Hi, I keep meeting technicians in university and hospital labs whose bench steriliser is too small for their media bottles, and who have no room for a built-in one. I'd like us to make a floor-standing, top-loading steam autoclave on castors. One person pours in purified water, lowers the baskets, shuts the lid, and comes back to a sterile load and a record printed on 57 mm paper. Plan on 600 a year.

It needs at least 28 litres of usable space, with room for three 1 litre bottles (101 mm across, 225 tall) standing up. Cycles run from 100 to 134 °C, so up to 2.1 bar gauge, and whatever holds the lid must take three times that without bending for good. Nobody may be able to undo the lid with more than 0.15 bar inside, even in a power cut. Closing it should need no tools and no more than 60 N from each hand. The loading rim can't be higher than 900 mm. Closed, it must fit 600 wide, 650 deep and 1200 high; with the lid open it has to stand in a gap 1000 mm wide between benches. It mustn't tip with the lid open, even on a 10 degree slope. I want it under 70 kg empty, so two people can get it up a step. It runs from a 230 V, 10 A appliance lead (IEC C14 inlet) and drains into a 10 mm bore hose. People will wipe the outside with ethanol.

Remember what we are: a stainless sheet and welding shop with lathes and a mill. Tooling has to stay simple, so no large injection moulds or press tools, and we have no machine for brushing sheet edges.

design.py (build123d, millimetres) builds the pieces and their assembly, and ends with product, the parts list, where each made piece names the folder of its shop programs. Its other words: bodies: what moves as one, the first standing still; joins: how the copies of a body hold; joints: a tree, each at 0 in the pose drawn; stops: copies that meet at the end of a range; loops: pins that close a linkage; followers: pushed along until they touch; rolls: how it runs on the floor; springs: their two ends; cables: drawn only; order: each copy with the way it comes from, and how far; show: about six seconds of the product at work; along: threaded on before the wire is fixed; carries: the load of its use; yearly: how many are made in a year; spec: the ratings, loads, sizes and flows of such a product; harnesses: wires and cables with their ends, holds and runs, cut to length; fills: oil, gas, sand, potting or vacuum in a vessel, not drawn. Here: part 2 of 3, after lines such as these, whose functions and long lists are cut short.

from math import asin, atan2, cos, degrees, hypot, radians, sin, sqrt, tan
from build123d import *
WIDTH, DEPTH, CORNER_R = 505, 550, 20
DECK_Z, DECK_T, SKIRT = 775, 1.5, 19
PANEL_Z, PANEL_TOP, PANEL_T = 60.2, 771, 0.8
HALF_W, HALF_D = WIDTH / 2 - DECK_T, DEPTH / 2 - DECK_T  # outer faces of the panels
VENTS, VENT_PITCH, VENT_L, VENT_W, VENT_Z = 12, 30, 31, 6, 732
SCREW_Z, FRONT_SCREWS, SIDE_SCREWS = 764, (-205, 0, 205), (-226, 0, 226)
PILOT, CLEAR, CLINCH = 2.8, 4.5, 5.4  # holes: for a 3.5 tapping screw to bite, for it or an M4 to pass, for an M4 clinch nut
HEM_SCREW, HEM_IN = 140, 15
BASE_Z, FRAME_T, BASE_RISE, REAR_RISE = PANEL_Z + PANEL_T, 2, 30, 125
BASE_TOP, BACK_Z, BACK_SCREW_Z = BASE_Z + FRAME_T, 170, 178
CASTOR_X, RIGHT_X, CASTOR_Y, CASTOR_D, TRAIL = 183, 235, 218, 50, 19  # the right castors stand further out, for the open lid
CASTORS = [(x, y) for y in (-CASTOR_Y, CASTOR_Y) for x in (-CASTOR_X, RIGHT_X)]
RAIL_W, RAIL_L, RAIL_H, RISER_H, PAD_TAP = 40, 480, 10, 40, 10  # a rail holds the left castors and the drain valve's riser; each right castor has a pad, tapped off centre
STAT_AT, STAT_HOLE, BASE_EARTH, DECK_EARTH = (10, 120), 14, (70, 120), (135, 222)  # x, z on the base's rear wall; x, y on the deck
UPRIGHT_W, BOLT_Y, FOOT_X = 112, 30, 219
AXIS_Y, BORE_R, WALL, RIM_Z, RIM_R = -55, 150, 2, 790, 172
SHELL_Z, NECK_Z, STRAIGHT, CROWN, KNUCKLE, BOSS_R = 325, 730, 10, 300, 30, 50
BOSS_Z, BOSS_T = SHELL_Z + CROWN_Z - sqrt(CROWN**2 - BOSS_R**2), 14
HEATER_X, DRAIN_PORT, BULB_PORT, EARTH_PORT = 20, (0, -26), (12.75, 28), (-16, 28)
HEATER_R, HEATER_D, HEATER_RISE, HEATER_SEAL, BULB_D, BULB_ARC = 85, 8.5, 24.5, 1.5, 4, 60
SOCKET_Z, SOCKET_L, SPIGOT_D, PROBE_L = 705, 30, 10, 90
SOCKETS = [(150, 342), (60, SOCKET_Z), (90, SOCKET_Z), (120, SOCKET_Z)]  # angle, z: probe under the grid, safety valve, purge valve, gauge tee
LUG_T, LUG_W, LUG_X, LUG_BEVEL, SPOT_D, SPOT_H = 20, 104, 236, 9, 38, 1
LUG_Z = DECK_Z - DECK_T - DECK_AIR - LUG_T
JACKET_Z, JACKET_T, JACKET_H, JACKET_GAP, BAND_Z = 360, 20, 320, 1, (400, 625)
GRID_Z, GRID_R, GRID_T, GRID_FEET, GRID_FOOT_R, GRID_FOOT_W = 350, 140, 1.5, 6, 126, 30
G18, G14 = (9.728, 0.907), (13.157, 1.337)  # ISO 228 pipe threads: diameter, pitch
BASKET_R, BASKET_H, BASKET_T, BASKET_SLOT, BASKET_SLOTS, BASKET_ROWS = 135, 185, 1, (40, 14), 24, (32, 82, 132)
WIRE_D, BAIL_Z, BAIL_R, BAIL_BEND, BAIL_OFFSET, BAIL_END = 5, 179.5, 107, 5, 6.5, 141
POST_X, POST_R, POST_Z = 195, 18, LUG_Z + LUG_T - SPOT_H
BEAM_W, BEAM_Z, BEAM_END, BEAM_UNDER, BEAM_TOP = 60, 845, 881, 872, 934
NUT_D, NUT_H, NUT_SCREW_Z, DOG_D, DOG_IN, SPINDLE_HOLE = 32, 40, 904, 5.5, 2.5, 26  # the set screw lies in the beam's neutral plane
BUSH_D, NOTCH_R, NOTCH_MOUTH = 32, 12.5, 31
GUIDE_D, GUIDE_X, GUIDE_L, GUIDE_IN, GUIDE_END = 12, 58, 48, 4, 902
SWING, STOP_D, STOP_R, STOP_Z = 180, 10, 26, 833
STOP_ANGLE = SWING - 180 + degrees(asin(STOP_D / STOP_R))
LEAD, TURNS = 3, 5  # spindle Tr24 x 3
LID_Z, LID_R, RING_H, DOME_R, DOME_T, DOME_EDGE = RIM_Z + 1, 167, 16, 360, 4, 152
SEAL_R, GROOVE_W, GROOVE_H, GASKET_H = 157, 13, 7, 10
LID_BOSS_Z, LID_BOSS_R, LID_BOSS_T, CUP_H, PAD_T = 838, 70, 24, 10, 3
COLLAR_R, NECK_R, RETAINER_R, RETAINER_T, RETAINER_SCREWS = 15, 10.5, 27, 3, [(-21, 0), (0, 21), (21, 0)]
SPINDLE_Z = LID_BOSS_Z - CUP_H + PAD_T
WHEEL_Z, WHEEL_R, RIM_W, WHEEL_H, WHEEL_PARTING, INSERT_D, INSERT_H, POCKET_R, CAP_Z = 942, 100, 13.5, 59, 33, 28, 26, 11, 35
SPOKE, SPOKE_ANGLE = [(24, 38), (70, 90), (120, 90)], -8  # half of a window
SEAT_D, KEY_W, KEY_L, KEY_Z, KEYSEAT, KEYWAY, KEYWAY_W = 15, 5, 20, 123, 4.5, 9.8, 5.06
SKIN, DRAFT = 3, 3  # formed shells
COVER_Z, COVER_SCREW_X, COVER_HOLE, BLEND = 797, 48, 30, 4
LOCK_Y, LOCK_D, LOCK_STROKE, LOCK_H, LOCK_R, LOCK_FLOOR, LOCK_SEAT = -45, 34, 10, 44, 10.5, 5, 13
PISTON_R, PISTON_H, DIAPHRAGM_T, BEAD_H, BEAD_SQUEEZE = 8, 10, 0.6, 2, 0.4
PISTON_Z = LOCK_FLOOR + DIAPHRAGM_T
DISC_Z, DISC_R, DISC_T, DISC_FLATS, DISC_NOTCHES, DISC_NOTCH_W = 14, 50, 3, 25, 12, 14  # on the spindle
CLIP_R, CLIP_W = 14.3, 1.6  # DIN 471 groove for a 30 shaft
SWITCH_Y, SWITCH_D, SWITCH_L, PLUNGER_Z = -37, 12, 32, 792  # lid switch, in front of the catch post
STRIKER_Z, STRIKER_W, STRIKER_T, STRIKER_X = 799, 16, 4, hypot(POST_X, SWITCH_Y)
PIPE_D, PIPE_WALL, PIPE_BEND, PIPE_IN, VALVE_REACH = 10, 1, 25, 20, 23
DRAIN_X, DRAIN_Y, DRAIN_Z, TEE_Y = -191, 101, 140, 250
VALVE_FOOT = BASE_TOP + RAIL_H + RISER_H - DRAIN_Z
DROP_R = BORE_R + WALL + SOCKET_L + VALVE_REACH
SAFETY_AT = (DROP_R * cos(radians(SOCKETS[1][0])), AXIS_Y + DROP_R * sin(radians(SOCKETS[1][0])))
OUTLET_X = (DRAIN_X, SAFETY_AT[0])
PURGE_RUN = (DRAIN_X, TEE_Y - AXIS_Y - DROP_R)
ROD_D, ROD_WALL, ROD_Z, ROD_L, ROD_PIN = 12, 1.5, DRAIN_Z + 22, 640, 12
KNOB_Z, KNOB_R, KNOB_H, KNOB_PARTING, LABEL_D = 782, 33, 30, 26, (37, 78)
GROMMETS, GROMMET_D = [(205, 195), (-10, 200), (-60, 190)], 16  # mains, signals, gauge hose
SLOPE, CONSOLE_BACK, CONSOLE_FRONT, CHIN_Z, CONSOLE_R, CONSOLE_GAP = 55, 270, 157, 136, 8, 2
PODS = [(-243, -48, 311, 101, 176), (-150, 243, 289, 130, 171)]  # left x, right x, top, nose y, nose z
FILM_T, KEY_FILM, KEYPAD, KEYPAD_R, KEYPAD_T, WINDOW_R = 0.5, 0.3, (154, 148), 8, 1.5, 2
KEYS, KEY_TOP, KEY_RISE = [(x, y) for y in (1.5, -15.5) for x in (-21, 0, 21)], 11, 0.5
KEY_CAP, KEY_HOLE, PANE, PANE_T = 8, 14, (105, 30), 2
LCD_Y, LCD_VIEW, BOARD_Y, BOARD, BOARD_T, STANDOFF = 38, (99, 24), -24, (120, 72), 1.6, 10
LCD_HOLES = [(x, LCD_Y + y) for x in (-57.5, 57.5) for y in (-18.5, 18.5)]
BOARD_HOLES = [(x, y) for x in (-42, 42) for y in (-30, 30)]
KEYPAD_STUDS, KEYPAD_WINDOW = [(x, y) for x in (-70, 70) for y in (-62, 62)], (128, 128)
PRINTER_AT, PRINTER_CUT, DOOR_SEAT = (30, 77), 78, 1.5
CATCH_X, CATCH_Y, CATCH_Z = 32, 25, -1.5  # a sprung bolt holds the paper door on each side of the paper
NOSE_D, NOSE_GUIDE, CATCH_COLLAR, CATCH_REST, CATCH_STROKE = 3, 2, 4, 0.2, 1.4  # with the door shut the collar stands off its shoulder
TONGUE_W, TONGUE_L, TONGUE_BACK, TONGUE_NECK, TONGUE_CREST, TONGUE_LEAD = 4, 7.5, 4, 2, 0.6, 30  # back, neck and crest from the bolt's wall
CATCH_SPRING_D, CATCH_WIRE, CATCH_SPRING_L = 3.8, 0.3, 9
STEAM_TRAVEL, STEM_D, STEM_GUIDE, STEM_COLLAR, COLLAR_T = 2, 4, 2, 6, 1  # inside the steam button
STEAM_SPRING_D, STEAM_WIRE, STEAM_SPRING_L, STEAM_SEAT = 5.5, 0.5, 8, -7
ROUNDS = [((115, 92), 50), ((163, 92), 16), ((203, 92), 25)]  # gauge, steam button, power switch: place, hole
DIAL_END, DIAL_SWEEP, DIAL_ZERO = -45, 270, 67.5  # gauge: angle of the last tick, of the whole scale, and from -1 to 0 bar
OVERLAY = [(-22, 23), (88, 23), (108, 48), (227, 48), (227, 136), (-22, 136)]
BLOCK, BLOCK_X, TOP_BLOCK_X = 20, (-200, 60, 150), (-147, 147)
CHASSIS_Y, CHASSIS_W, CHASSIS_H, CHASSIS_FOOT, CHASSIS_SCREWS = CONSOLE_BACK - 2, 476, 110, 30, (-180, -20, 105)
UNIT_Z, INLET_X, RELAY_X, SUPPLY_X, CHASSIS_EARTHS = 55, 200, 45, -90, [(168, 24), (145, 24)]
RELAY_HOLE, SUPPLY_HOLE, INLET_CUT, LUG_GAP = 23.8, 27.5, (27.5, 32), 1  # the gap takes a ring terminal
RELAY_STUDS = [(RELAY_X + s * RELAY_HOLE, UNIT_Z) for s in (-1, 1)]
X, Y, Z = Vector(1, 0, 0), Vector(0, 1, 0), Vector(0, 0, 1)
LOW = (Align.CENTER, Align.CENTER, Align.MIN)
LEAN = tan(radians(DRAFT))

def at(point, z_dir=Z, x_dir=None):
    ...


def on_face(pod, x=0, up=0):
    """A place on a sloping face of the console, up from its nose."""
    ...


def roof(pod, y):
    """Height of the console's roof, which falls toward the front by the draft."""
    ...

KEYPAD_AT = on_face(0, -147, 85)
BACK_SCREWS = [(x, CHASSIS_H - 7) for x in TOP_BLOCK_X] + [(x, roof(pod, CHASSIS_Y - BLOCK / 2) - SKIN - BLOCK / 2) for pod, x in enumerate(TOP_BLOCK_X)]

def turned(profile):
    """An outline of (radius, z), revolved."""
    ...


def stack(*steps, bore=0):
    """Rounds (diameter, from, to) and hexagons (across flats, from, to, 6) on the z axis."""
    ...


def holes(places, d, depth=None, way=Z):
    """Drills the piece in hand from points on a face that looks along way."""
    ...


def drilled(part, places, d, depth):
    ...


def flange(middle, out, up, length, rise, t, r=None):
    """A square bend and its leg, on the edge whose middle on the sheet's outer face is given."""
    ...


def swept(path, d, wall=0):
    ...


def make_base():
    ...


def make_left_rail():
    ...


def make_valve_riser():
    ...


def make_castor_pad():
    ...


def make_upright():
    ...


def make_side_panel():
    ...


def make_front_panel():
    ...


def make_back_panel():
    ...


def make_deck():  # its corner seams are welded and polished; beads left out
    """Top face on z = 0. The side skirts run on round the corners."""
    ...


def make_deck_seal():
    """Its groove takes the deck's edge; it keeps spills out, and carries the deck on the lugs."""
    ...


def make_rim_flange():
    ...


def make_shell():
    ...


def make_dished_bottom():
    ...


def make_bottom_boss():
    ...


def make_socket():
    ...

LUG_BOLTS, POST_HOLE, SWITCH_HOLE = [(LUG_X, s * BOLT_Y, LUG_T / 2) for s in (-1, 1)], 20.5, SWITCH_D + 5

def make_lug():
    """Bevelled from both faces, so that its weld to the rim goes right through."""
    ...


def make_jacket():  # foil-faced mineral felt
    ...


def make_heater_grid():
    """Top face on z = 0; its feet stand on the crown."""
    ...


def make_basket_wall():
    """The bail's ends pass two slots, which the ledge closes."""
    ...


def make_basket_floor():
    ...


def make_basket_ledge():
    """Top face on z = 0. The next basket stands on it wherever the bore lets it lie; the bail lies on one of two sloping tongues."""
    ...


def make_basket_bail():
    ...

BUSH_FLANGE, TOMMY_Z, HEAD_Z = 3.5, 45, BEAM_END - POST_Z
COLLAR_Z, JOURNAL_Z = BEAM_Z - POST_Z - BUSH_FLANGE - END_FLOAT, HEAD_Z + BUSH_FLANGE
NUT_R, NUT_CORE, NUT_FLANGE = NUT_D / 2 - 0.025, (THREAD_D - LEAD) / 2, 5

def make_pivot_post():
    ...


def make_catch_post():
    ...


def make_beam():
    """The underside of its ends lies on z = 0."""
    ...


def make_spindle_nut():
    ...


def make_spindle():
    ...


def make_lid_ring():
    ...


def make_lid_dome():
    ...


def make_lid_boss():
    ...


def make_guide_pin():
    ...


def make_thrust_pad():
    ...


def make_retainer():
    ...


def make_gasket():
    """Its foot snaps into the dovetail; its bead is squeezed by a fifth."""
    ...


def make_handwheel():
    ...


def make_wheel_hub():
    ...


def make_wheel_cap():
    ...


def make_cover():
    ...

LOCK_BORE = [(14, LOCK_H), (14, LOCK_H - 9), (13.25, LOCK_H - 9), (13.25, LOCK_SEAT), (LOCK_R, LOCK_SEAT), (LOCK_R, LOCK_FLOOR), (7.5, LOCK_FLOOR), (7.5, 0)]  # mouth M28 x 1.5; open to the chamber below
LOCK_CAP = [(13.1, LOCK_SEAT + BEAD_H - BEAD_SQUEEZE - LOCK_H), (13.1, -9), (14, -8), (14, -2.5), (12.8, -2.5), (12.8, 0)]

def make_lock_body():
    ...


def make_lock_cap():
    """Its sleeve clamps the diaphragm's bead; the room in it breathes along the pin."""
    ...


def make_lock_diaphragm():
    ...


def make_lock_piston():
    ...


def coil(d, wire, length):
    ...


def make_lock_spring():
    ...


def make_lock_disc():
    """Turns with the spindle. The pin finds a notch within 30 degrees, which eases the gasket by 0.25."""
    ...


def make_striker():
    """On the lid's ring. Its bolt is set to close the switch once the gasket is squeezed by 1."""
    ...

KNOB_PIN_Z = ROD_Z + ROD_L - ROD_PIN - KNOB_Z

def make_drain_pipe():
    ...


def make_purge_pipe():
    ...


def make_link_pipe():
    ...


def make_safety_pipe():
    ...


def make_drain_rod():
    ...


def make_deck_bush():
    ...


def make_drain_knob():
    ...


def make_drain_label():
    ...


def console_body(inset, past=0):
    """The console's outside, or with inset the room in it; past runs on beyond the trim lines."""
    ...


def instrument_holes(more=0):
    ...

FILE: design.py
def make_console():
    with BuildPart() as console:
        add(console_body(0))
        add(console_body(SKIN, 5), mode=Mode.SUBTRACT)
        with BuildSketch(KEYPAD_AT):
            RectangleRounded(*KEYPAD_WINDOW, 4)
            with Locations(*KEYPAD_STUDS):
                Circle(2.25)
        with BuildSketch(on_face(1)):
            add(instrument_holes())
        extrude(amount=-SKIN - 1, mode=Mode.SUBTRACT)
    return console.part


def make_block():  # glued by its square end to the console's front, by its mitred end to the roof
    with BuildPart() as block:
        with BuildSketch(Plane.XZ):
            Polygon((0, 0), (BLOCK * (1 + LEAN / 2), 0), (BLOCK * (1 - LEAN / 2), BLOCK), (0, BLOCK), align=None)
        extrude(amount=BLOCK / 2, both=True)
        holes([(BLOCK / 2, 0)], PILOT, 12)
    return block.part


STANDOFFS = LCD_HOLES + [(x, y + BOARD_Y) for x, y in BOARD_HOLES]


def make_key_panel():
    with BuildPart() as panel:
        with BuildSketch():
            RectangleRounded(*KEYPAD, KEYPAD_R)
            with Locations((0, LCD_Y)):
                RectangleRounded(PANE[0] + 0.4, PANE[1] + 0.4, 2, mode=Mode.SUBTRACT)
            with Locations(*KEYS):
                RectangleRounded(KEY_HOLE, KEY_HOLE, 2, mode=Mode.SUBTRACT)
        extrude(amount=KEYPAD_T)
        holes(STANDOFFS, 4.2)
        holes(KEYPAD_STUDS, 4)
    return panel.part


def key_pillows(z):
    with BuildPart() as pillows:
        with BuildSketch(Plane.XY.offset(z)), Locations(*KEYS):
            RectangleRounded(KEY_TOP + 2 * KEY_RISE, KEY_TOP + 2 * KEY_RISE, 2)
        extrude(amount=KEY_RISE, taper=45)
    return pillows.part


def make_key_overlay():
    """An unbroken film with six embossed keys; the pane is bonded behind its window."""
    with BuildPart() as overlay:
        with BuildSketch():
            RectangleRounded(*KEYPAD, KEYPAD_R)
            with Locations((0, LCD_Y)):
                RectangleRounded(*LCD_VIEW, WINDOW_R, mode=Mode.SUBTRACT)
        extrude(amount=KEY_FILM)
        add(key_pillows(KEY_FILM))
        add(key_pillows(0), mode=Mode.SUBTRACT)
    return overlay.part


def make_display_pane():
    with BuildPart() as pane:
        with BuildSketch():
            RectangleRounded(*PANE, 2)
        extrude(amount=PANE_T)
    return pane.part


def make_gauge_overlay():
    with BuildPart() as overlay:
        with BuildSketch():
            Polygon(*OVERLAY, align=None)
            fillet(vertices(), 9)
            add(instrument_holes(2), mode=Mode.SUBTRACT)
        extrude(amount=FILM_T)
    return overlay.part


def make_control_board():
    with BuildPart() as board:
        Box(*BOARD, BOARD_T, align=LOW)
        holes(BOARD_HOLES, 3.2)
    return board.part


def make_chassis():  # carries the mains parts and cools the relay; outer face on y = 0
    t = FRAME_T
    with BuildPart() as chassis:
        with BuildSketch(Plane.XZ):
            with Locations((0, CHASSIS_H / 2 + t)):
                Rectangle(CHASSIS_W, CHASSIS_H - 2 * t)
            with Locations((INLET_X, UNIT_Z)):
                Rectangle(*INLET_CUT, mode=Mode.SUBTRACT)
            with Locations((-185, UNIT_Z)), GridLocations(12, 0, 6, 1):
                SlotOverall(50, 3, rotation=90, mode=Mode.SUBTRACT)
        extrude(amount=t)
        add(flange((0, 0, 2 * t), -Z, -Y, CHASSIS_W, CHASSIS_FOOT, t))
        holes([(x, 10 - CHASSIS_FOOT) for x in CHASSIS_SCREWS], CLEAR)
        holes([(x, 0, z) for x, z in RELAY_STUDS + CHASSIS_EARTHS], 4, way=Y)
        holes([(x, 0, z) for x, z in BACK_SCREWS[:2]], PILOT, way=Y)
        holes([(SUPPLY_X + s * SUPPLY_HOLE, 0, UNIT_Z) for s in (-1, 1)], 3.4, way=Y)
    return chassis.part


def make_console_back():
    half, step = CHASSIS_W / 2, PODS[0][1] - SKIN - 1
    high, low = (roof(k, CHASSIS_Y) - SKIN - 1 for k in (0, 1))
    with BuildPart() as back:
        with BuildSketch():
            Polygon((-half, CHASSIS_H - 14), (half, CHASSIS_H - 14), (half, low), (step, low), (step, high), (-half, high), align=None)
            fillet(vertices(), 3)
            with Locations((0, 245)), GridLocations(VENT_PITCH, 0, VENTS, 1):
                SlotOverall(VENT_L, 3, rotation=90, mode=Mode.SUBTRACT)
        extrude(amount=PANEL_T)
        holes(BACK_SCREWS, CLEAR)
    return back.part


# ---- Bought parts

def screw(d, length, head, high, key, dome=0):
    with BuildPart() as part:
        add(stack((d, -length, 0), (head, 0, high)))
        if dome:
            fillet(part.edges().sort_by(Axis.Z)[-1], dome)
        add(stack((key, high / 2, high, 6)), mode=Mode.SUBTRACT)
    return part.part


def make_tapping_screw():
    with BuildPart() as part:
        add(turned([(0, -9.5), (0.35, -9.5), (1.75, -6.7), (1.75, 0), (3.3, 0), (3.3, 2.9), (0, 2.9)]))
        fillet(part.edges().sort_by(Axis.Z)[-1], 1.5)
        with Locations((0, 0, 2.9)), PolarLocations(0, 2, angular_range=180):
            Box(3.4, 0.8, 2.6, mode=Mode.SUBTRACT)
    return part.part


def nut(d, af, high):
    return stack((af, 0, high, 6), bore=d)


def with_barbs(body, hole, panel):
    """A snap-in unit: two sprung barbs catch behind the panel."""
    with BuildPart() as unit:
        add(body)
        with BuildSketch(Plane.XZ):
            Polygon((hole / 2 - 1, -panel - 0.1), (hole / 2 - 1, -panel - 7), (hole / 2 + 0.6, -panel - 0.1), align=None)
            mirror(about=Plane.YZ)
        extrude(amount=2, both=True)
    return unit.part


def boxes(*blocks):
    """Blocks (length, width, from z, to z, x, y); x and y may be left off."""
    with BuildPart() as part:
        for length, width, start, end, *place in blocks:
            with Locations((*(place or (0, 0)), start)):
                Box(length, width, end - start, align=LOW)
    return part.part


def make_castor_fork():
    with BuildPart() as fork:
        with BuildSketch(Plane.XZ):
            with Locations((TRAIL, CASTOR_D / 2 - BASE_Z)):
                Circle(CASTOR_D / 2 - 3)
            with Locations((0, -12)):
                Rectangle(18, 17.6)
            make_hull()
        extrude(amount=5, both=True)
        add(stack((18, -10, -3.2)))
        holes([(0, 0)], 8.2, 20.2)
        holes([(TRAIL, 0, CASTOR_D / 2 - BASE_Z)], 6.2, 6, Y)
    return fork.part


def make_castor_wheels():
    with BuildPart() as wheels:
        add(stack((CASTOR_D, -24, -7.5), (CASTOR_D, 7.5, 24)))
        fillet(wheels.edges().filter_by(GeomType.CIRCLE), 3.5)
        holes([(0, 0, -24), (0, 0, 24)], 30, 2)
        add(stack((6, -24, 24)))
    return wheels.part


def make_heater():
    """Ring element with two M14 x 1.5 glands; z = 0 under their hexagons."""
    ring, turn, rise = HEATER_R, 18, HEATER_RISE
    y = sqrt((ring - turn) ** 2 - (HEATER_X + turn) ** 2)
    with BuildLine() as path:
        FilletPolyline((HEATER_X, 0, 0), (HEATER_X, 0, rise), (HEATER_X, y, rise), radius=12)
        join = Vector(HEATER_X + turn, y) * (ring / (ring - turn)) + Z * rise
        TangentArc((HEATER_X, y, rise), join, tangent=Y)
        TangentArc(join, (0, -ring, rise), tangent=join.cross(Z))
        mirror(about=Plane.YZ)
    with BuildPart() as heater:
        add(swept(path.wire(), HEATER_D))
        with Locations((-HEATER_X, 0), (HEATER_X, 0)):
            add([stack((22, 0, 5, 6), (14, -25, 0), (7.5, -32, -25)), boxes((6.3, 0.8, -42, -32))])
    return heater.part


BULB_Z = (HEATER_D + BULB_D) / 2  # over the middle of the element


def make_bulb():
    """Bent to lie along the top of the element, which is the first to fall dry."""
    with BuildLine(Plane.XY.offset(BULB_Z)) as path:
        CenterArc((0, 0), HEATER_R, -BULB_ARC / 2, BULB_ARC)
    return swept(path.wire(), BULB_D)


def make_bulb_tie():
    lean = degrees(asin((HEATER_D - BULB_D) / 2 / BULB_Z))
    with BuildPart() as band:
        for out, mode in ((0.25, Mode.ADD), (0, Mode.SUBTRACT)):
            side = [Y * z + X.rotate(Axis.Z, lean) * (d / 2 + out) for d, z in ((HEATER_D, 0), (BULB_D, BULB_Z))]
            with BuildSketch(Plane.XZ):
                Polygon(*side, *[(-p.X, p.Y) for p in side[::-1]], align=None)
                Circle(HEATER_D / 2 + out)
                with Locations((0, BULB_Z)):
                    Circle(BULB_D / 2 + out)
            extrude(amount=2.3, both=True, mode=mode)
    return band.part


def make_circlip():
    with BuildPart() as clip:
        with BuildSketch():
            with Locations((0, 0.7)):
                Circle(CLIP_R + 2.8)
            with Locations((0, -CLIP_R)):
                Rectangle(12, 8.5)
            Circle(CLIP_R, mode=Mode.SUBTRACT)
            with Locations((0, -CLIP_R - 2)):
                Rectangle(4, 8, mode=Mode.SUBTRACT)
                with GridLocations(8, 0, 2, 1):
                    Circle(1, mode=Mode.SUBTRACT)
        extrude(amount=CLIP_W - 0.1)
    return clip.part


def make_console_tape():
    """Laid round the console's foot, which squeezes it by a third, and on behind the chassis."""
    half = PODS[1][1] + 1
    side = [(half - (CONSOLE_BACK - CONSOLE_FRONT) * LEAN, CONSOLE_FRONT - 1), (half, CONSOLE_BACK + 1)]
    with BuildPart() as tape:
        with BuildSketch():
            Polygon(*side, *[(-x, y) for x, y in side[::-1]], align=None)
            fillet(vertices(), CONSOLE_R)
            offset(amount=-4, mode=Mode.SUBTRACT)
        extrude(amount=3)
    return tape.part


PIPE_END = ((14, 0, PIPE_IN), (19, PIPE_IN, PIPE_IN + 12, 6))  # compression end for 10 tube


def fitting(body, ways, bore=0):
    with BuildPart() as part:
        add(body)
        for way in ways:
            with Locations(at((0, 0, 0), way)):
                add(stack(*PIPE_END))
                add(stack((PIPE_D, PIPE_IN, PIPE_IN + 12), *[(bore, -bore / 2, PIPE_IN)] * bool(bore)), mode=Mode.SUBTRACT)
    return part.part


def angle_valve(*top):  # drawn without its passage, as are the fittings for 4 mm tube
    """G1/4 male inlet toward -x, outlet downward."""
    with BuildPart() as valve:
        add(fitting(boxes((24, 24, -12, 12)), [-Z]))
        add(at((0, 0, 0), -X) * stack((19, 12, VALVE_REACH, 6), (G14[0], VALVE_REACH, VALVE_REACH + 10)))
        add(stack(*top))
    return valve.part


def make_drain_valve():
    with BuildPart() as valve:
        add(fitting(stack((26, -13, 13), (20, VALVE_FOOT, -13)), [Y, -Y]))
        add(stack((16.1, -9, 9), (8.1, 9, 13), (6, VALVE_FOOT, VALVE_FOOT + 11)), mode=Mode.SUBTRACT)
        holes([(0, 0)], 7, PIPE_IN, Y)
    return valve.part


def make_drain_plug():
    with BuildPart() as plug:
        add(stack((16, -8.95, 8.95), (8, 8.95, 45)))
        holes([(0, 0)], 7, 9, X)
        holes([(0, 0, ROD_Z + ROD_PIN - DRAIN_Z)], 3, 5, Y)
    return plug.part


def outlet(*ways):
    """Lies against the base's rear wall, where a barb screws into it."""
    reach = HALF_D - PANEL_T - FRAME_T - TEE_Y
    with BuildPart() as part:
        add(fitting(at((0, 0, 0), Y) * stack((20, -10, reach, 6)), ways, 7))
        holes([(0, 0)], 7, PIPE_IN, Y)
        holes([(0, reach)], G14[0], 13, Y)
    return part.part


def make_gauge_tee():
    with BuildPart() as tee:
        add(stack((G14[0], -10, 0), (17, 0, 6, 6), (12, 6, 22)))
        with Locations(at((0, 0, 16), X)):
            add(stack((10, -20, -12, 6), (8, -12, 8), (14, 8, 20, 6)))
        holes([(20, 0, 16)], G18[0], 9, X)
    return tee.part


CATCHES = [at((s * CATCH_X, CATCH_Y, CATCH_Z), Y, X) for s in (-1, 1)]  # z points into the wall
CATCH_SEAT = NOSE_GUIDE + CATCH_REST + COLLAR_T


def make_printer():
    with BuildPart() as printer:
        with BuildSketch():
            RectangleRounded(PRINTER_CUT + 8, PRINTER_CUT + 8, 3)
        extrude(amount=3)
        with BuildSketch():
            RectangleRounded(PRINTER_CUT - 0.4, PRINTER_CUT - 0.4, 3)
        extrude(amount=-38)
        add(boxes((70, 62, DOOR_SEAT, 3, 0, -6), (58, 40, -28, 3, 0, -12)), mode=Mode.SUBTRACT)
        with Locations((-CATCH_X, CATCH_Y, DOOR_SEAT), (CATCH_X, CATCH_Y, DOOR_SEAT)):  # pockets for the door's tongues
            Box(TONGUE_W + 1, TONGUE_BACK + 0.5, TONGUE_L + 0.5, align=(Align.CENTER, Align.MAX, Align.MAX), mode=Mode.SUBTRACT)
        with Locations(*CATCHES):
            add(stack((NOSE_D + 0.2, 0, NOSE_GUIDE), (CATCH_COLLAR + 0.2, NOSE_GUIDE, CATCH_SEAT + CATCH_SPRING_L)), mode=Mode.SUBTRACT)
    return with_barbs(printer.part, PRINTER_CUT, SKIN + FILM_T)


def make_printer_door():
    """The bolts bear on the 45 degree flanks of two tongues, and draw it onto its seat."""
    top = DOOR_SEAT - CATCH_Z
    tip, flank = top - TONGUE_L, -NOSE_D / sqrt(2)
    lead = (flank + TONGUE_CREST - tip) * tan(radians(TONGUE_LEAD))
    with BuildPart() as door:
        add(at((0, -12, -8), X) * stack((45, -31, 31), *[(47, x - 0.7, x + 0.7) for x in range(-28, 29, 7)]))
        split(bisect_by=Plane.XY.offset(DOOR_SEAT))
        add(boxes((69.6, 61.6, DOOR_SEAT, 3, 0, -6)))
        add(at((0, -12, -8), X) * stack((42, -29.5, 29.5)), mode=Mode.SUBTRACT)
        with BuildSketch(*[Plane(p.position, -Y, -X) for p in CATCHES]):
            Polygon((TONGUE_NECK, top), (TONGUE_NECK, flank + TONGUE_NECK), (TONGUE_CREST, flank + TONGUE_CREST), (TONGUE_CREST + lead, tip), (TONGUE_BACK, tip), (TONGUE_BACK, top), align=None)
        extrude(amount=TONGUE_W / 2, both=True)
    return door.part


def make_printer_catch():
    with BuildPart() as bolt:
        Sphere(NOSE_D / 2)
        add(stack((NOSE_D, 0, CATCH_SEAT), (CATCH_COLLAR, CATCH_SEAT - COLLAR_T, CATCH_SEAT)))
    return bolt.part


def make_printer_lamp():
    with BuildPart() as key:
        with BuildSketch():
            Ellipse(7.5, 3.5)
        extrude(amount=1)
    return key.part


def bezel(outer, high, hole, depth, well, well_depth):
    """A round snap-in instrument's housing."""
    with BuildPart() as part:
        add(stack((outer, 0, high), (hole - 0.4, -depth, 0)))
        fillet(part.edges().sort_by(Axis.Z)[-1], 2)
        holes([(0, 0, high)], well, well_depth)
    return with_barbs(part.part, hole, SKIN + FILM_T)


def button(d, high):
    with BuildPart() as part:
        add(stack((d, 0, high)))
        fillet(part.edges().sort_by(Axis.Z)[-1], 2.5)
    return part.part


STEM_STOP, STEM_TOP = STEAM_SEAT - STEM_GUIDE, STEAM_SEAT + STEAM_SPRING_L


def make_steam_switch():  # its contacts are left out
    with BuildPart() as switch:
        add([bezel(24, 4, ROUNDS[1][1], 20, 14.2, 5), boxes((0.5, 2.8, -27, -20, -3, 0), (0.5, 2.8, -27, -20, 3, 0))])
        add(stack((STEAM_SPRING_D + 0.5, STEAM_SEAT, 0), (STEM_D + 0.2, STEM_STOP, STEAM_SEAT),
                  (STEM_COLLAR + 0.5, STEM_STOP - COLLAR_T - STEAM_TRAVEL - 0.5, STEM_STOP)), mode=Mode.SUBTRACT)
    return switch.part


def make_steam_button():
    """Its spring lies round the stem, whose collar keeps it in the housing."""
    with BuildPart() as cap:
        add(Pos(0, 0, STEM_TOP) * button(14, 6))
        add(stack((STEM_D, STEM_STOP, STEM_TOP), (STEM_COLLAR, STEM_STOP - COLLAR_T, STEM_STOP)))
    return cap.part


def make_gauge_dial():
    with BuildPart() as dial:
        add(stack((43, 0, 1), bore=2.1))
        with Locations((0, 0, 1)), PolarLocations(18.5, 21, DIAL_END, DIAL_SWEEP, endpoint=True):
            Box(3.5, 0.6, 0.6, mode=Mode.SUBTRACT)
    return dial.part


def make_gauge_pointer():
    with BuildPart() as pointer:
        with BuildSketch(Plane.XY.offset(1.4)):
            Polygon((-7, -1.8), (18, -0.4), (18, 0.4), (-7, 1.8), align=None)
            Circle(3)
        extrude(amount=0.6)
        add(stack((2, 0, 1.4)))
    return pointer.part


def make_display():
    with BuildPart() as display:
        add(boxes((122, 44, -1.6, 0), (106, 34, 0, 7), (42, 19, -7.6, -1.6)))
        holes([(x, y - LCD_Y) for x, y in LCD_HOLES], 3.4)
    return display.part


def make_display_screen():
    return boxes((*LCD_VIEW, 7, 7.4), *[(4.8, 9, 7.4, 7.6, 6 * k - 45, y) for k in range(16) for y in (-5, 5)])


def make_key_cap():
    with BuildPart() as cap:
        with BuildSketch(Plane.XY.offset(4.5)):
            RectangleRounded(KEY_CAP, KEY_CAP, 1.3)
        extrude(amount=STANDOFF + KEY_RISE - 4.5)
        add(stack((3.4, 1.3, 4.5)))
    return cap.part


def make_key():
    with BuildPart() as key:
        with BuildSketch():
            SlotOverall(KEY_L, KEY_W)
        extrude(amount=KEY_W)
    return key.part


# ---- Places

VESSEL, DECK = Pos(0, AXIS_Y), Pos(0, 0, DECK_Z)
BOTH = [Rot(0, 0, 180), Location()]  # left, right
BOSS, PIVOT = Pos(0, AXIS_Y, BOSS_Z), Pos(POST_X, AXIS_Y)
ELEMENT = BOSS * Pos(0, 0, HEATER_SEAL + HEATER_RISE)
LOCK, SENSOR = VESSEL * Pos(0, LOCK_Y, LID_BOSS_Z - LOCK_H), VESSEL * Pos(-POST_X, SWITCH_Y, DECK_Z)
STRIKER = VESSEL * Rot(0, 0, degrees(atan2(SWITCH_Y, -POST_X)))
PORTS = [VESSEL * Rot(0, 0, a) * Pos(BORE_R + WALL + SOCKET_L, 0, z) for a, z in SOCKETS]  # x points out of the mouth
OUT = at((0, 0, 0), X, Y)
SKIRT_HOLES = [at((s * WIDTH / 2, y, SCREW_Z), s * X) for s in (-1, 1) for y in SIDE_SCREWS] + [at((x, s * DEPTH / 2, SCREW_Z), s * Y) for s in (-1, 1) for x in FRONT_SCREWS]
DRAIN = Pos(DRAIN_X, DRAIN_Y)
BASKETS = [Pos(0, AXIS_Y, GRID_Z + k * BASKET_H) * Rot(0, 0, 180) for k in (0, 1)]
PAD = DECK * KEYPAD_AT
BOARDS = PAD * Pos(0, 0, KEYPAD_T - STANDOFF)
PRINTER, GAUGE, STEAM, POWER = (DECK * on_face(1, *place) * Pos(0, 0, FILM_T) for place in (PRINTER_AT, *(place for place, _ in ROUNDS)))
INSIDE, OUTSIDE = at((0, CHASSIS_Y - FRAME_T, DECK_Z), -Y, X), at((0, CHASSIS_Y, DECK_Z), -Y, X)  # the chassis' faces
FLIP = Rot(0, 180, 0)
SUPPLY, RELAY = (INSIDE * Pos(x, UNIT_Z) for x in (SUPPLY_X, RELAY_X))
REAR = at((0, HALF_D - PANEL_T - FRAME_T, 0), -Y, X)  # inner face of the base's rear wall
STAT, STAT_TABS = REAR * Pos(*STAT_AT), [(x, y) for y in (8, -8) for x in (10, -10)]
EARTHS = [*[INSIDE * Pos(*p) for p in CHASSIS_EARTHS], DECK * Pos(*DECK_EARTH), REAR * Pos(*BASE_EARTH), BOSS * at((*EARTH_PORT, -BOSS_T), -Z, X)]
INLET = OUTSIDE * Pos(INLET_X, UNIT_Z) * FLIP
MOUNTS = [*[at((x, 200, DECK_Z), Z, X) for x in (110, 25)], *[at((LUG_X, AXIS_Y + BOLT_Y, z), -X, Z) for z in (640, 300)],
          *[at((x, y, DECK_Z - DECK_T), -Z, along) for x, y, along in ((-120, 170, X), (-160, 85, Y))],
          *[at((-LUG_X, AXIS_Y + BOLT_Y, z), X, Z) for z in (640, 420)]]

if __name__ == "__main__":
    tapper, frame_bolt, post_nut, small_nut = make_tapping_screw(), stack((8, -16, 0), (13, 0, 5.3, 6)), nut(20, 30, 18), nut(4, 7, 3.2)
    m4, m4_short, m3 = screw(4, 10, 7.6, 2.2, 2.5, 1.8), screw(4, 6, 7.6, 2.2, 2.5, 1.8), screw(3, 6, 5.6, 2.4, 2, 1.2)
    side_panel, upright, lug, socket, block = make_side_panel(), make_upright(), make_lug(), make_socket(), make_block()
    basket_wall, basket_floor, bail, key_cap = make_basket_wall(), make_basket_floor(), make_basket_bail(), make_key_cap()
    fork, wheels, stud, stop_pin = make_castor_fork(), make_castor_wheels(), stack((4, 0, 12)), stack((STOP_D, 0, 40), bore=6)
    castor_pad = make_castor_pad()
    castors = [Location((x, y, BASE_Z), (0, 0, -90)) for x, y in CASTORS]
    feet = [(s * FOOT_X, AXIS_Y + k * BOLT_Y) for s in (-1, 1) for k in (-1, 1)]
    assembly = Compound(children=[
        Pos(0, 0, BASE_Z) * make_base(),  # Base-1
        *[p * stack((10, 0, 15), (16, -3, 0, 6), (8, -20, -3)) for p in castors],  # Castor stem
        *[p * fork for p in castors],  # Castor fork
        *[p * at((TRAIL, 0, CASTOR_D / 2 - BASE_Z), Y) * wheels for p in castors],  # Castor wheels
        Pos(-CASTOR_X, 0, BASE_TOP) * make_left_rail(),  # Left rail-1
        DRAIN * Pos(0, 0, BASE_TOP + RAIL_H) * make_valve_riser(),  # Valve riser-1
        *[Pos(RIGHT_X - PAD_TAP, s * CASTOR_Y, BASE_TOP) * castor_pad for s in (-1, 1)],  # Castor pad
        *[Pos(0, AXIS_Y, BASE_TOP) * p * upright for p in BOTH],  # Upright
        *[at((*p, BASE_Z), -Z) * frame_bolt for p in feet],  # Foot bolt
        *[Pos(*p, BASE_TOP + FRAME_T) * nut(8, 13, 6.8) for p in feet],  # Foot nut
        *[Pos(0, AXIS_Y, LUG_Z) * p * at(Vector(b) + X * FRAME_T, X) * frame_bolt for p in BOTH for b in LUG_BOLTS],  # Lug bolt
        *[Pos(0, 0, PANEL_Z) * p * side_panel for p in BOTH],  # Side panel
        Pos(0, -HALF_D, PANEL_Z) * make_front_panel(),  # Front panel-1
        Location((0, HALF_D, PANEL_Z), (0, 0, 180)) * make_back_panel(),  # Back panel-1
        DECK * make_deck(),  # Deck-1
        VESSEL * DECK * make_deck_seal(),  # Deck seal-1
        *[at((s * (HALF_W - HEM_IN), k * HEM_SCREW, PANEL_Z), -Z) * tapper for s in (-1, 1) for k in (-1, 1)],  # Panel screw
        *[at((s * HEM_SCREW, HEM_IN - HALF_D, PANEL_Z), -Z) * tapper for s in (-1, 1)],  # Panel screw
        *[at((s * HEM_SCREW, HALF_D, BACK_SCREW_Z), Y) * tapper for s in (-1, 1)],  # Panel screw
        *[p * screw(4, 8, 7.6, 2.2, 2.5, 1.8) for p in SKIRT_HOLES],  # Deck screw
        *[p * Pos(0, 0, -DECK_T - PANEL_T) * FLIP * stack((CLINCH, 0.1 - PANEL_T, 0), (7.9, 0, 2), bore=4) for p in SKIRT_HOLES],  # Clinch nut
        *[Pos(*p, DECK_Z) * stack((20, 0, 1.5), (GROMMET_D, -DECK_T, 10), (20, -DECK_T - 1.5, -DECK_T), bore=12) for p in GROMMETS],  # Grommet
        *[p * (boxes((19, 19, 0, 1.5), (10, 8, 1.5, 5)) - boxes((5, 8, 1.5, 3.5))) for p in MOUNTS],  # Tie mount

        VESSEL * Pos(0, 0, RIM_Z) * make_rim_flange(),  # Rim flange-1
        VESSEL * Pos(0, 0, SHELL_Z) * make_shell(),  # Shell-1
        VESSEL * Pos(0, 0, SHELL_Z) * make_dished_bottom(),  # Dished bottom-1
        BOSS * make_bottom_boss(),  # Bottom boss-1
        *[p * OUT * Pos(0, 0, -SOCKET_L) * socket for p in PORTS],  # Socket
        *[Pos(0, AXIS_Y, LUG_Z) * p * lug for p in BOTH],  # Lug
        VESSEL * Pos(0, 0, JACKET_Z) * make_jacket(),  # Jacket-1
        *[VESSEL * Pos(0, 0, z) * stack((2 * (BORE_R + WALL + JACKET_T) - 2.4, 0, 8), bore=2 * (BORE_R + WALL + JACKET_T) - 3) for z in BAND_Z],  # Jacket band
        *[BOSS * Pos(s * HEATER_X, 0) * stack((22, 0, HEATER_SEAL), bore=14.7) for s in (-1, 1)],  # Heater seal
        BOSS * Pos(0, 0, HEATER_SEAL) * make_heater(),  # Heater-1
        *[BOSS * Pos(s * HEATER_X, 0, -BOSS_T - 7) * nut(14, 21, 7) for s in (-1, 1)],  # Heater nut
        BOSS * Pos(*BULB_PORT, -BOSS_T) * stack((14, -7, 0, 6), (10, 0, BOSS_T)),  # Thermostat gland-1
        ELEMENT * make_bulb(),  # Thermostat bulb-1
        *[ELEMENT * Rot(0, 0, s * BULB_ARC / 3) * Pos(HEATER_R, 0) * make_bulb_tie() for s in (-1, 1)],  # Bulb tie
        EARTHS[-1] * Pos(0, 0, LUG_GAP + 0.5) * m4_short,  # Earth screw-1
        VESSEL * Pos(0, 0, GRID_Z) * make_heater_grid(),  # Heater grid-1
        PORTS[0] * OUT * stack((6, -PROBE_L, -12), (G14[0], -12, 0), (17, 0, 7, 6), (7.5, 7, 25)),  # Temperature probe-1
        PORTS[1] * Pos(VALVE_REACH, 0) * angle_valve((22, 12, 20, 6), (18, 20, 48), (20, 48, 56)),  # Safety valve-1
        PORTS[2] * Pos(VALVE_REACH, 0) * angle_valve((12, 12, 16), (30, 16, 48), (14, 48, 53, 6)),  # Purge valve-1
        PORTS[3] * OUT * make_gauge_tee(),  # Gauge tee-1
        PORTS[3] * at((16, 20, 0), Y) * stack((G18[0], -7, 0), (14, 0, 26, 6), (8, 26, 32), (30, 32, 40), (8, 40, 46)),  # Vacuum breaker-1
        BOSS * at((*DRAIN_PORT, -BOSS_T), -Z) * drilled(stack((G14[0], -10, 0), (17, 0, 6, 6), (14, 6, 12), (19, 12, 24, 6), bore=7), [(0, 0, 24)], PIPE_D, 12),  # Drain union-1
        Pos(0, AXIS_Y + DRAIN_PORT[1], DRAIN_Z) * make_drain_pipe(),  # Drain pipe-1
        DRAIN * Pos(0, 0, DRAIN_Z) * make_drain_valve(),  # Drain valve-1
        DRAIN * Pos(0, 0, DRAIN_Z) * make_drain_plug(),  # Drain valve plug-1
        DRAIN * at((0, 0, BASE_Z), -Z) * screw(6, 60, 10, 6, 5),  # Valve screw-1
        DRAIN * at((0, PIPE_IN, DRAIN_Z), Y) * make_link_pipe(),  # Link pipe-1
        Pos(DRAIN_X, TEE_Y, DRAIN_Z) * outlet(-Y, Z),  # Outlet tee-1
        Location((0, AXIS_Y + DROP_R, SOCKET_Z - PIPE_IN), (0, 0, degrees(atan2(*PURGE_RUN[::-1])))) * make_purge_pipe(),  # Purge pipe-1
        Pos(*SAFETY_AT, DRAIN_Z) * make_safety_pipe(),  # Safety pipe-1
        Pos(OUTLET_X[1], TEE_Y, DRAIN_Z) * outlet(-Y),  # Safety union-1
        *[at((x, HALF_D - PANEL_T, DRAIN_Z), Y) * stack((G14[0], -12, 0), (17, 0, 6, 6), (10, 6, 30), *[(11.2, z, z + 2) for z in (12, 18, 24)], bore=7) for x in OUTLET_X],  # Outlet barb
        DRAIN * Pos(0, 0, ROD_Z) * make_drain_rod(),  # Drain rod-1
        DRAIN * at((0, 0, ROD_Z + ROD_PIN), Y) * stack((3, -6, 6), bore=1.8),  # Rod pin-1
        DRAIN * at((0, 0, KNOB_Z + KNOB_PIN_Z), Y) * stack((3, -10, 10), bore=1.8),  # Knob pin-1
        DRAIN * Pos(0, 0, KNOB_Z) * make_drain_knob(),  # Drain knob-1
        DRAIN * DECK * make_deck_bush(),  # Deck bush-1
        DRAIN * Pos(0, 0, DECK_Z - DECK_T - 10) * nut(20, 30, 10),  # Bush nut-1
        DRAIN * DECK * make_drain_label(),  # Drain label-1

        *[b * basket_wall for b in BASKETS],  # Basket wall
        *[b * basket_floor for b in BASKETS],  # Basket floor
        *[b * Pos(0, 0, BASKET_H) * make_basket_ledge() for b in BASKETS],  # Basket ledge

        *[b * Pos(0, 0, BAIL_Z) * bail for b in BASKETS],  # Basket bail
        *[b * p * Pos(BASKET_R + 0.5, 0, BAIL_Z) * OUT * stack((10, 0, 1), bore=5.3) for b in BASKETS for p in BOTH],  # Bail washer

        PIVOT * Location((0, 0, POST_Z), (0, 0, STOP_ANGLE)) * make_pivot_post(),  # Pivot post-1
        Pos(-POST_X, AXIS_Y, POST_Z) * make_catch_post(),  # Catch post-1
        *[Pos(s * POST_X, AXIS_Y, LUG_Z + SPOT_H - 18) * post_nut for s in (-1, 1)],  # Post nut
        PIVOT * Pos(0, 0, POST_Z + JOURNAL_Z + 3) * post_nut,  # Post nut-3
        PIVOT * Pos(0, 0, POST_Z + JOURNAL_Z) * stack((37, 0, 3), bore=21),  # Post washer-1
        PIVOT * Rot(0, 0, STOP_ANGLE) * at((-9, 0, STOP_Z), X) * stop_pin,  # Stop pin-1
        PIVOT * Pos(-STOP_R, 0, STOP_Z - 5) * stop_pin,  # Stop pin-2
        VESSEL * Pos(0, 0, BEAM_Z) * make_beam(),  # Beam-1
        *[PIVOT * at((0, 0, z), s * Z) * stack((39, -BUSH_FLANGE, 0), (BUSH_D, 0, 16.5), bore=25) for z, s in ((BEAM_Z, 1), (BEAM_END, -1))],  # Pivot bush
        VESSEL * Pos(0, 0, BEAM_UNDER) * make_spindle_nut(),  # Spindle nut-1
        VESSEL * at((0, DOG_IN - NUT_R - 12, NUT_SCREW_Z), -Y) * (stack((DOG_D, -12, -8), (8, -8, 0)) - stack((4, -4, 0, 6))),  # Nut screw-1
        VESSEL * Pos(0, 0, SPINDLE_Z) * make_spindle(),  # Spindle-1
        VESSEL * at((KEYSEAT, 0, SPINDLE_Z + KEY_Z), X, Z) * make_key(),  # Wheel key-1
        VESSEL * Pos(0, 0, WHEEL_Z) * make_wheel_hub(),  # Wheel hub-1
        VESSEL * Location((0, 0, WHEEL_Z), (0, 0, SPOKE_ANGLE)) * make_handwheel(),  # Handwheel-1
        VESSEL * Pos(0, 0, WHEEL_Z + INSERT_H) * stack((18, 0, 2), bore=5.5),  # Wheel washer-1
        VESSEL * Pos(0, 0, WHEEL_Z + INSERT_H + 2) * screw(5, 12, 8.5, 5, 4),  # Wheel screw-1
        VESSEL * Pos(0, 0, WHEEL_Z + CAP_Z) * make_wheel_cap(),  # Wheel cap-1
        VESSEL * Pos(0, 0, LID_Z) * make_lid_ring(),  # Lid ring-1
        VESSEL * Pos(0, 0, LID_Z + RING_H) * make_lid_dome(),  # Lid dome-1
        VESSEL * Pos(0, 0, LID_BOSS_Z) * make_lid_boss(),  # Lid boss-1
        VESSEL * Pos(0, 0, LID_Z + GROOVE_H) * make_gasket(),  # Gasket-1
        VESSEL * Pos(0, 0, SPINDLE_Z - PAD_T) * make_thrust_pad(),  # Thrust pad-1
        VESSEL * Pos(0, 0, LID_BOSS_Z) * make_retainer(),  # Retainer-1
        *[VESSEL * Pos(*p, LID_BOSS_Z + RETAINER_T) * m4 for p in RETAINER_SCREWS],  # Retainer screw
        VESSEL * Pos(GUIDE_X, 0, LID_BOSS_Z - GUIDE_IN) * make_guide_pin(),  # Guide pin-1
        VESSEL * Pos(0, 0, COVER_Z) * make_cover(),  # Cover-1
        *[VESSEL * Pos(s * COVER_SCREW_X, 0, BEAM_TOP + SKIN) * m4 for s in (-1, 1)],  # Cover screw

        LOCK * make_lock_body(),  # Lock body-1
        LOCK * Pos(0, 0, LOCK_H) * make_lock_cap(),  # Lock cap-1
        LOCK * Pos(0, 0, PISTON_Z) * make_lock_piston(),  # Lock piston-1
        LOCK * Pos(0, 0, LOCK_FLOOR) * make_lock_diaphragm(),  # Lock diaphragm-1
        LOCK * Pos(0, 0, PISTON_Z + PISTON_H) * make_lock_spring(),  # Lock spring-1
        VESSEL * Pos(0, 0, SPINDLE_Z + DISC_Z) * make_lock_disc(),  # Lock disc-1
        VESSEL * Pos(0, 0, SPINDLE_Z + DISC_Z + DISC_T) * make_circlip(),  # Circlip-1
        STRIKER * Pos(0, 0, STRIKER_Z) * make_striker(),  # Striker-1
        STRIKER * at((STRIKER_X, 0, PLUNGER_Z + 4), -Z) * stack((6, -16, 0), (10, 0, 4, 6)),  # Striker bolt-1
        STRIKER * Pos(STRIKER_X, 0, STRIKER_Z + STRIKER_T) * nut(6, 10, 3),  # Striker nut-1
        SENSOR * drilled(stack((SWITCH_D, -SWITCH_L, 0), (22, 0, 13)) + boxes(*[(0.5, 2.8, -SWITCH_L - 7, -SWITCH_L, x, 0) for x in (-3, 3)]), [(0, 0, 13)], 8.1, 10),  # Lid switch-1
        SENSOR * stack((8, 5, PLUNGER_Z - DECK_Z)),  # Lid switch plunger-1
        SENSOR * Pos(0, 0, -DECK_T - 2) * nut(SWITCH_D, 14, 2),  # Switch nut-1

        DECK * make_console_tape(),  # Console tape-1
        DECK * make_console(),  # Console-1
        *[at((x, CONSOLE_FRONT + SKIN, DECK_Z), Z, Y) * block for x in BLOCK_X],  # Block
        *[at((x, CHASSIS_Y, DECK_Z + z - BLOCK / 2), -Y, Z) * block for x, z in BACK_SCREWS[2:]],  # Block
        *[at((x, CONSOLE_FRONT + SKIN + BLOCK / 2, DECK_Z - DECK_T), -Z) * tapper for x in BLOCK_X],  # Console screw
        *[Pos(x, CHASSIS_Y - CHASSIS_FOOT + 10, DECK_Z + FRAME_T) * tapper for x in CHASSIS_SCREWS],  # Console screw
        *[OUTSIDE * Pos(x, z, -PANEL_T) * FLIP * tapper for x, z in BACK_SCREWS],  # Console screw
        OUTSIDE * Pos(0, 0, -PANEL_T) * make_console_back(),  # Console back-1
        PAD * make_key_panel(),  # Key panel-1
        PAD * Pos(0, 0, KEYPAD_T) * make_key_overlay(),  # Key overlay-1
        PAD * Pos(0, LCD_Y, KEYPAD_T - PANE_T) * make_display_pane(),  # Display pane-1
        DECK * on_face(1) * make_gauge_overlay(),  # Gauge overlay-1
        *[PAD * Pos(*p, KEYPAD_T) * FLIP * stack((4.2, 0, STANDOFF), bore=3) for p in STANDOFFS],  # Standoff
        *[PAD * Pos(*p, KEYPAD_T) * FLIP * stud for p in KEYPAD_STUDS],  # Stud
        *[PAD * Pos(*p, -SKIN) * FLIP * small_nut for p in KEYPAD_STUDS],  # Stud nut
        *[BOARDS * Pos(*p, -BOARD_T) * FLIP * m3 for p in STANDOFFS],  # Board screw
        BOARDS * Pos(0, BOARD_Y) * FLIP * make_control_board(),  # Control board-1
        *[BOARDS * Pos(*p) * drilled(boxes((6, 6, 0, 3.6)), [(0, 0, 3.6)], 3.5, 2.7) for p in KEYS],  # Key switch
        *[BOARDS * Pos(*p) * key_cap for p in KEYS],  # Key cap
        BOARDS * Pos(0, LCD_Y) * make_display(),  # Display-1
        BOARDS * Pos(0, LCD_Y) * make_display_screen(),  # Display screen-1
        PRINTER * make_printer(),  # Printer-1
        PRINTER * make_printer_door(),  # Printer door-1
        *[PRINTER * p * make_printer_catch() for p in CATCHES],  # Printer catch
        *[PRINTER * p * Pos(0, 0, CATCH_SEAT) * coil(CATCH_SPRING_D, CATCH_WIRE, CATCH_SPRING_L) for p in CATCHES],  # Catch spring
        PRINTER * at((0, -12, -8), X) * stack((40, -28.5, 28.5), bore=12),  # Printer roll-1
        PRINTER * Pos(0, 34, 3) * make_printer_lamp(),  # Printer lamp-1
        GAUGE * (bezel(55, 5, ROUNDS[0][1], 24, 43, 4) + stack((12, -30, -24, 4), (10, -38, -30, 6))),  # Gauge-1
        GAUGE * Pos(0, 0, 1) * make_gauge_dial(),  # Gauge dial-1
        GAUGE * Location((0, 0, 1), (0, 0, DIAL_END + DIAL_SWEEP - DIAL_ZERO)) * make_gauge_pointer(),  # Gauge pointer-1
        STEAM * make_steam_switch(),  # Steam switch-1
        STEAM * make_steam_button(),  # Steam button-1
        STEAM * Pos(0, 0, STEAM_SEAT) * coil(STEAM_SPRING_D, STEAM_WIRE, STEAM_SPRING_L),  # Return spring-1
        POWER * (bezel(34, 6, ROUNDS[2][1], 26, 18.2, 6) + boxes(*[(0.8, 6.3, -35, -26, x, y) for x in (-5, 5) for y in (-6, 6)])),  # Power switch-1
        POWER * Pos(0, 0, 3) * button(18, 6),  # Power button-1

        Pos(0, CHASSIS_Y, DECK_Z) * make_chassis(),  # Chassis-1
        *[OUTSIDE * Pos(*p) * stud for p in RELAY_STUDS],  # Stud
        *[INSIDE * Pos(*p, 3) * small_nut for p in RELAY_STUDS],  # Stud nut
        *[p * Pos(0, 0, -t) * stud for p, t in zip(EARTHS, (FRAME_T, FRAME_T, DECK_T, FRAME_T))],  # Earth stud
        *[p * Pos(0, 0, LUG_GAP) * stack((8, 0, 0.5), bore=4.3) for p in EARTHS],  # Earth washer
        *[p * Pos(0, 0, LUG_GAP + 0.5) * small_nut for p in EARTHS[:-1]],  # Earth nut
        INLET * with_barbs(boxes((31, 36, 0, 3), (27.1, 31.6, -24, 0), *[(0.8, 6.3, -32, -24, x, y) for x, y in ((-7, 3), (7, 3), (0, 7))]) - boxes((24.6, 16.6, -13.5, 3, 0, 5)), INLET_CUT[0], FRAME_T),  # Mains inlet-1
        STAT * drilled(boxes((44, 36, 0, 28), *[(0.8, 6.3, 28, 36, *p) for p in STAT_TABS]) + stack((11, -10, 0)), [(-STAT_HOLE, 0), (STAT_HOLE, 0)], 4, 6),  # Safety thermostat-1
        *[STAT * Pos(s * STAT_HOLE, 0, -FRAME_T) * FLIP * m4_short for s in (-1, 1)],  # Thermostat screw
        RELAY * drilled(boxes((60, 45, 0, 3), (35, 44, 3, 23), (60, 13, 3, 15, 0, -15.5), (60, 13, 3, 15, 0, 15.5)), [(-RELAY_HOLE, 0), (RELAY_HOLE, 0)], 4.5, 3),  # Solid state relay-1
        SUPPLY * drilled(boxes((64, 51, 0, 28, -7, 0), (78, 51, 0, 15)), [(-SUPPLY_HOLE, 0), (SUPPLY_HOLE, 0)], 3, 3),  # Power supply-1
        *[OUTSIDE * Pos(SUPPLY_X + s * SUPPLY_HOLE, UNIT_Z) * FLIP * screw(3, 4, 5.6, 2.4, 2, 1.2) for s in (-1, 1)],  # Supply screw
    ])


# ---- Product

def made(material, finish, *names, **more):
    return {name: {"folder": name.lower().replace(" ", "_"), "material": material, "finish": finish, "threads": THREADS.get(name, []), **more} for name in names}


def unit(name, material, finish, grams, *threads, **more):
    return {"bought": name, "material": material, "finish": finish, "grams": grams, "threads": list(threads), **more}


def thread(male, d, pitch, start, end):
    """From and to are points, or heights on the z axis."""
    start, end = ([0, 0, p] if isinstance(p, (int, float)) else list(p) for p in (start, end))
    return {"male": male, "d": d, "pitch": pitch, "from": start, "to": end}


def copies(name, count, first=1):
    return [f"{name}-{k}" for k in range(first, first + count)]


def ones(*names):
    return [f"{name}-1" for name in names]


def point(place, *local):
    return [round(v, 2) for v in (place * Pos(*local or (0, 0, 0))).position]


def way(place, *local):
    return [round(v, 4) for v in (place * Pos(*local or (0, 0, 1))).position - place.position]


def put(names, side=Z, travel=60, **more):
    return {"put": [names] if isinstance(names, str) else names, "from": list(side), "travel": travel, **more}


def group(name, first, *steps):
    return {"group": name, "steps": [{"put": [first]}, *steps]}


def joint(name, kind, moves, place, axis=Z, on="frame", **more):
    return {"name": name, "type": kind, "on": on, "moves": moves, "at": list(place), "axis": list(axis), **more}


STEEL, BRASS, BLACK, BLUE = "stainless steel", "brass", "black plastic", "#6cb0e0 plastic"
CASTOR, PRINTER_UNIT, GAUGE_UNIT = "twin-wheel swivel castor 50, stem M10 x 15, grey tread, 40 kg", "panel thermal printer 57 mm, 12 V 12 W, serial, door catch springs 0.28 N/mm, free length 12", "panel pressure gauge 50, -1 to 3 bar, snap-in, for 4 mm tube"
VALVE_UNIT, SENSOR_UNIT, DISPLAY_UNIT = "steam plug valve DN7 for 10 mm tube, PTFE seats, quarter turn, foot M6", "sealed plunger switch M12 x 1 with panel seal, IP67, travel 4, 24 V 1 A, 125 C", "LCD module 16 x 2, 122 x 44, I2C, 5 V 0.3 W"
STEAM_UNIT, POWER_UNIT, KEY_UNIT = "push button 16 mm, momentary, 24 V 1 A, snap-in, 4 N, return spring 1 N/mm, free length 10", "lit latching push switch 25 mm, 2 pole, 250 V 16 A, snap-in", "tactile switch 6 x 6, surface mount, 2.5 N, with square cap"
VALVE_THREAD = thread(True, *G14, (-VALVE_REACH, 0, 0), (-VALVE_REACH - 10, 0, 0))
OUTLET_THREAD = thread(False, *G14, (0, HALF_D - PANEL_T - FRAME_T - TEE_Y, 0), (0, 8, 0))
FACE, OPEN, BASKET_OUT = way(PAD), {"wheel": 360 * TURNS, "swing": SWING}, 680
UPPER_OUT = OPEN | {"basket 2": BASKET_OUT + BASKET_H}
PANELS = copies("Side panel", 2) + ones("Front panel", "Back panel")
PORT_WAYS = [way(p, 1, 0, 0) for p in PORTS]

THREADS = {  # between made pieces
    "Lock body": [thread(False, 28, 1.5, LOCK_H, LOCK_BORE[1][1])],
    "Lock cap": [thread(True, 28, 1.5, LOCK_CAP[1][1], LOCK_CAP[3][1])],
}
PIECES = {
    **made("stainless steel 304", "brushed stainless steel", "Base", "Upright", "Side panel", "Front panel", "Back panel", "Console back", "Striker", "Lock disc", "Guide pin", "Retainer", "Lug", "Drain rod"),
    **made("stainless steel 304", "polished stainless steel", "Deck", "Basket wall", "Basket floor", "Basket ledge", "Basket bail"),
    **made("stainless spring steel 301", STEEL, "Lock spring"),
    **made("stainless steel 316L", "polished stainless steel", "Rim flange", "Shell", "Dished bottom", "Bottom boss", "Socket", "Lid ring", "Lid dome", "Lid boss", "Lock body", "Heater grid"),
    **made("stainless steel 303", STEEL, "Lock piston", "Deck bush", "Spindle"),
    **made("alloy steel 42CrMo4", "chrome", "Pivot post", "Catch post"),
    **made("phosphor bronze", "bronze", "Spindle nut", "Thrust pad"),
    **made("brass C360", BRASS, "Lock cap"),
    **made("structural steel S355", "zinc steel", "Beam"),
    **made("mild steel S235", "zinc steel", "Left rail", "Valve riser", "Castor pad"),
    **made("free-cutting steel 11SMnPb30", "zinc steel", "Wheel hub"),
    **made("copper", "copper", "Drain pipe", "Purge pipe", "Link pipe", "Safety pipe"),
    **made("aluminium 5052-H32", "aluminium", "Key panel", "Chassis"),
    **made("aluminium 6061-T6", "aluminium", "Wheel cap"),
    **made("bakelite", BLACK, "Handwheel", "Drain knob"),
    **made("silicone", "red rubber", "Gasket", "Lock diaphragm"),
    **made("silicone", "dark grey rubber", "Deck seal"),
    **made("felt", "grey felt", "Jacket"),
    **made("PP", "white plastic", "Cover"),
    **made("ABS V0", "white plastic", "Console", "Block"),
    **made("PC", BLUE, "Key overlay", "Gauge overlay", "Drain label"),
    **made("PC", "clear", "Display pane"),
    **made("FR4", "green plastic", "Control board"),
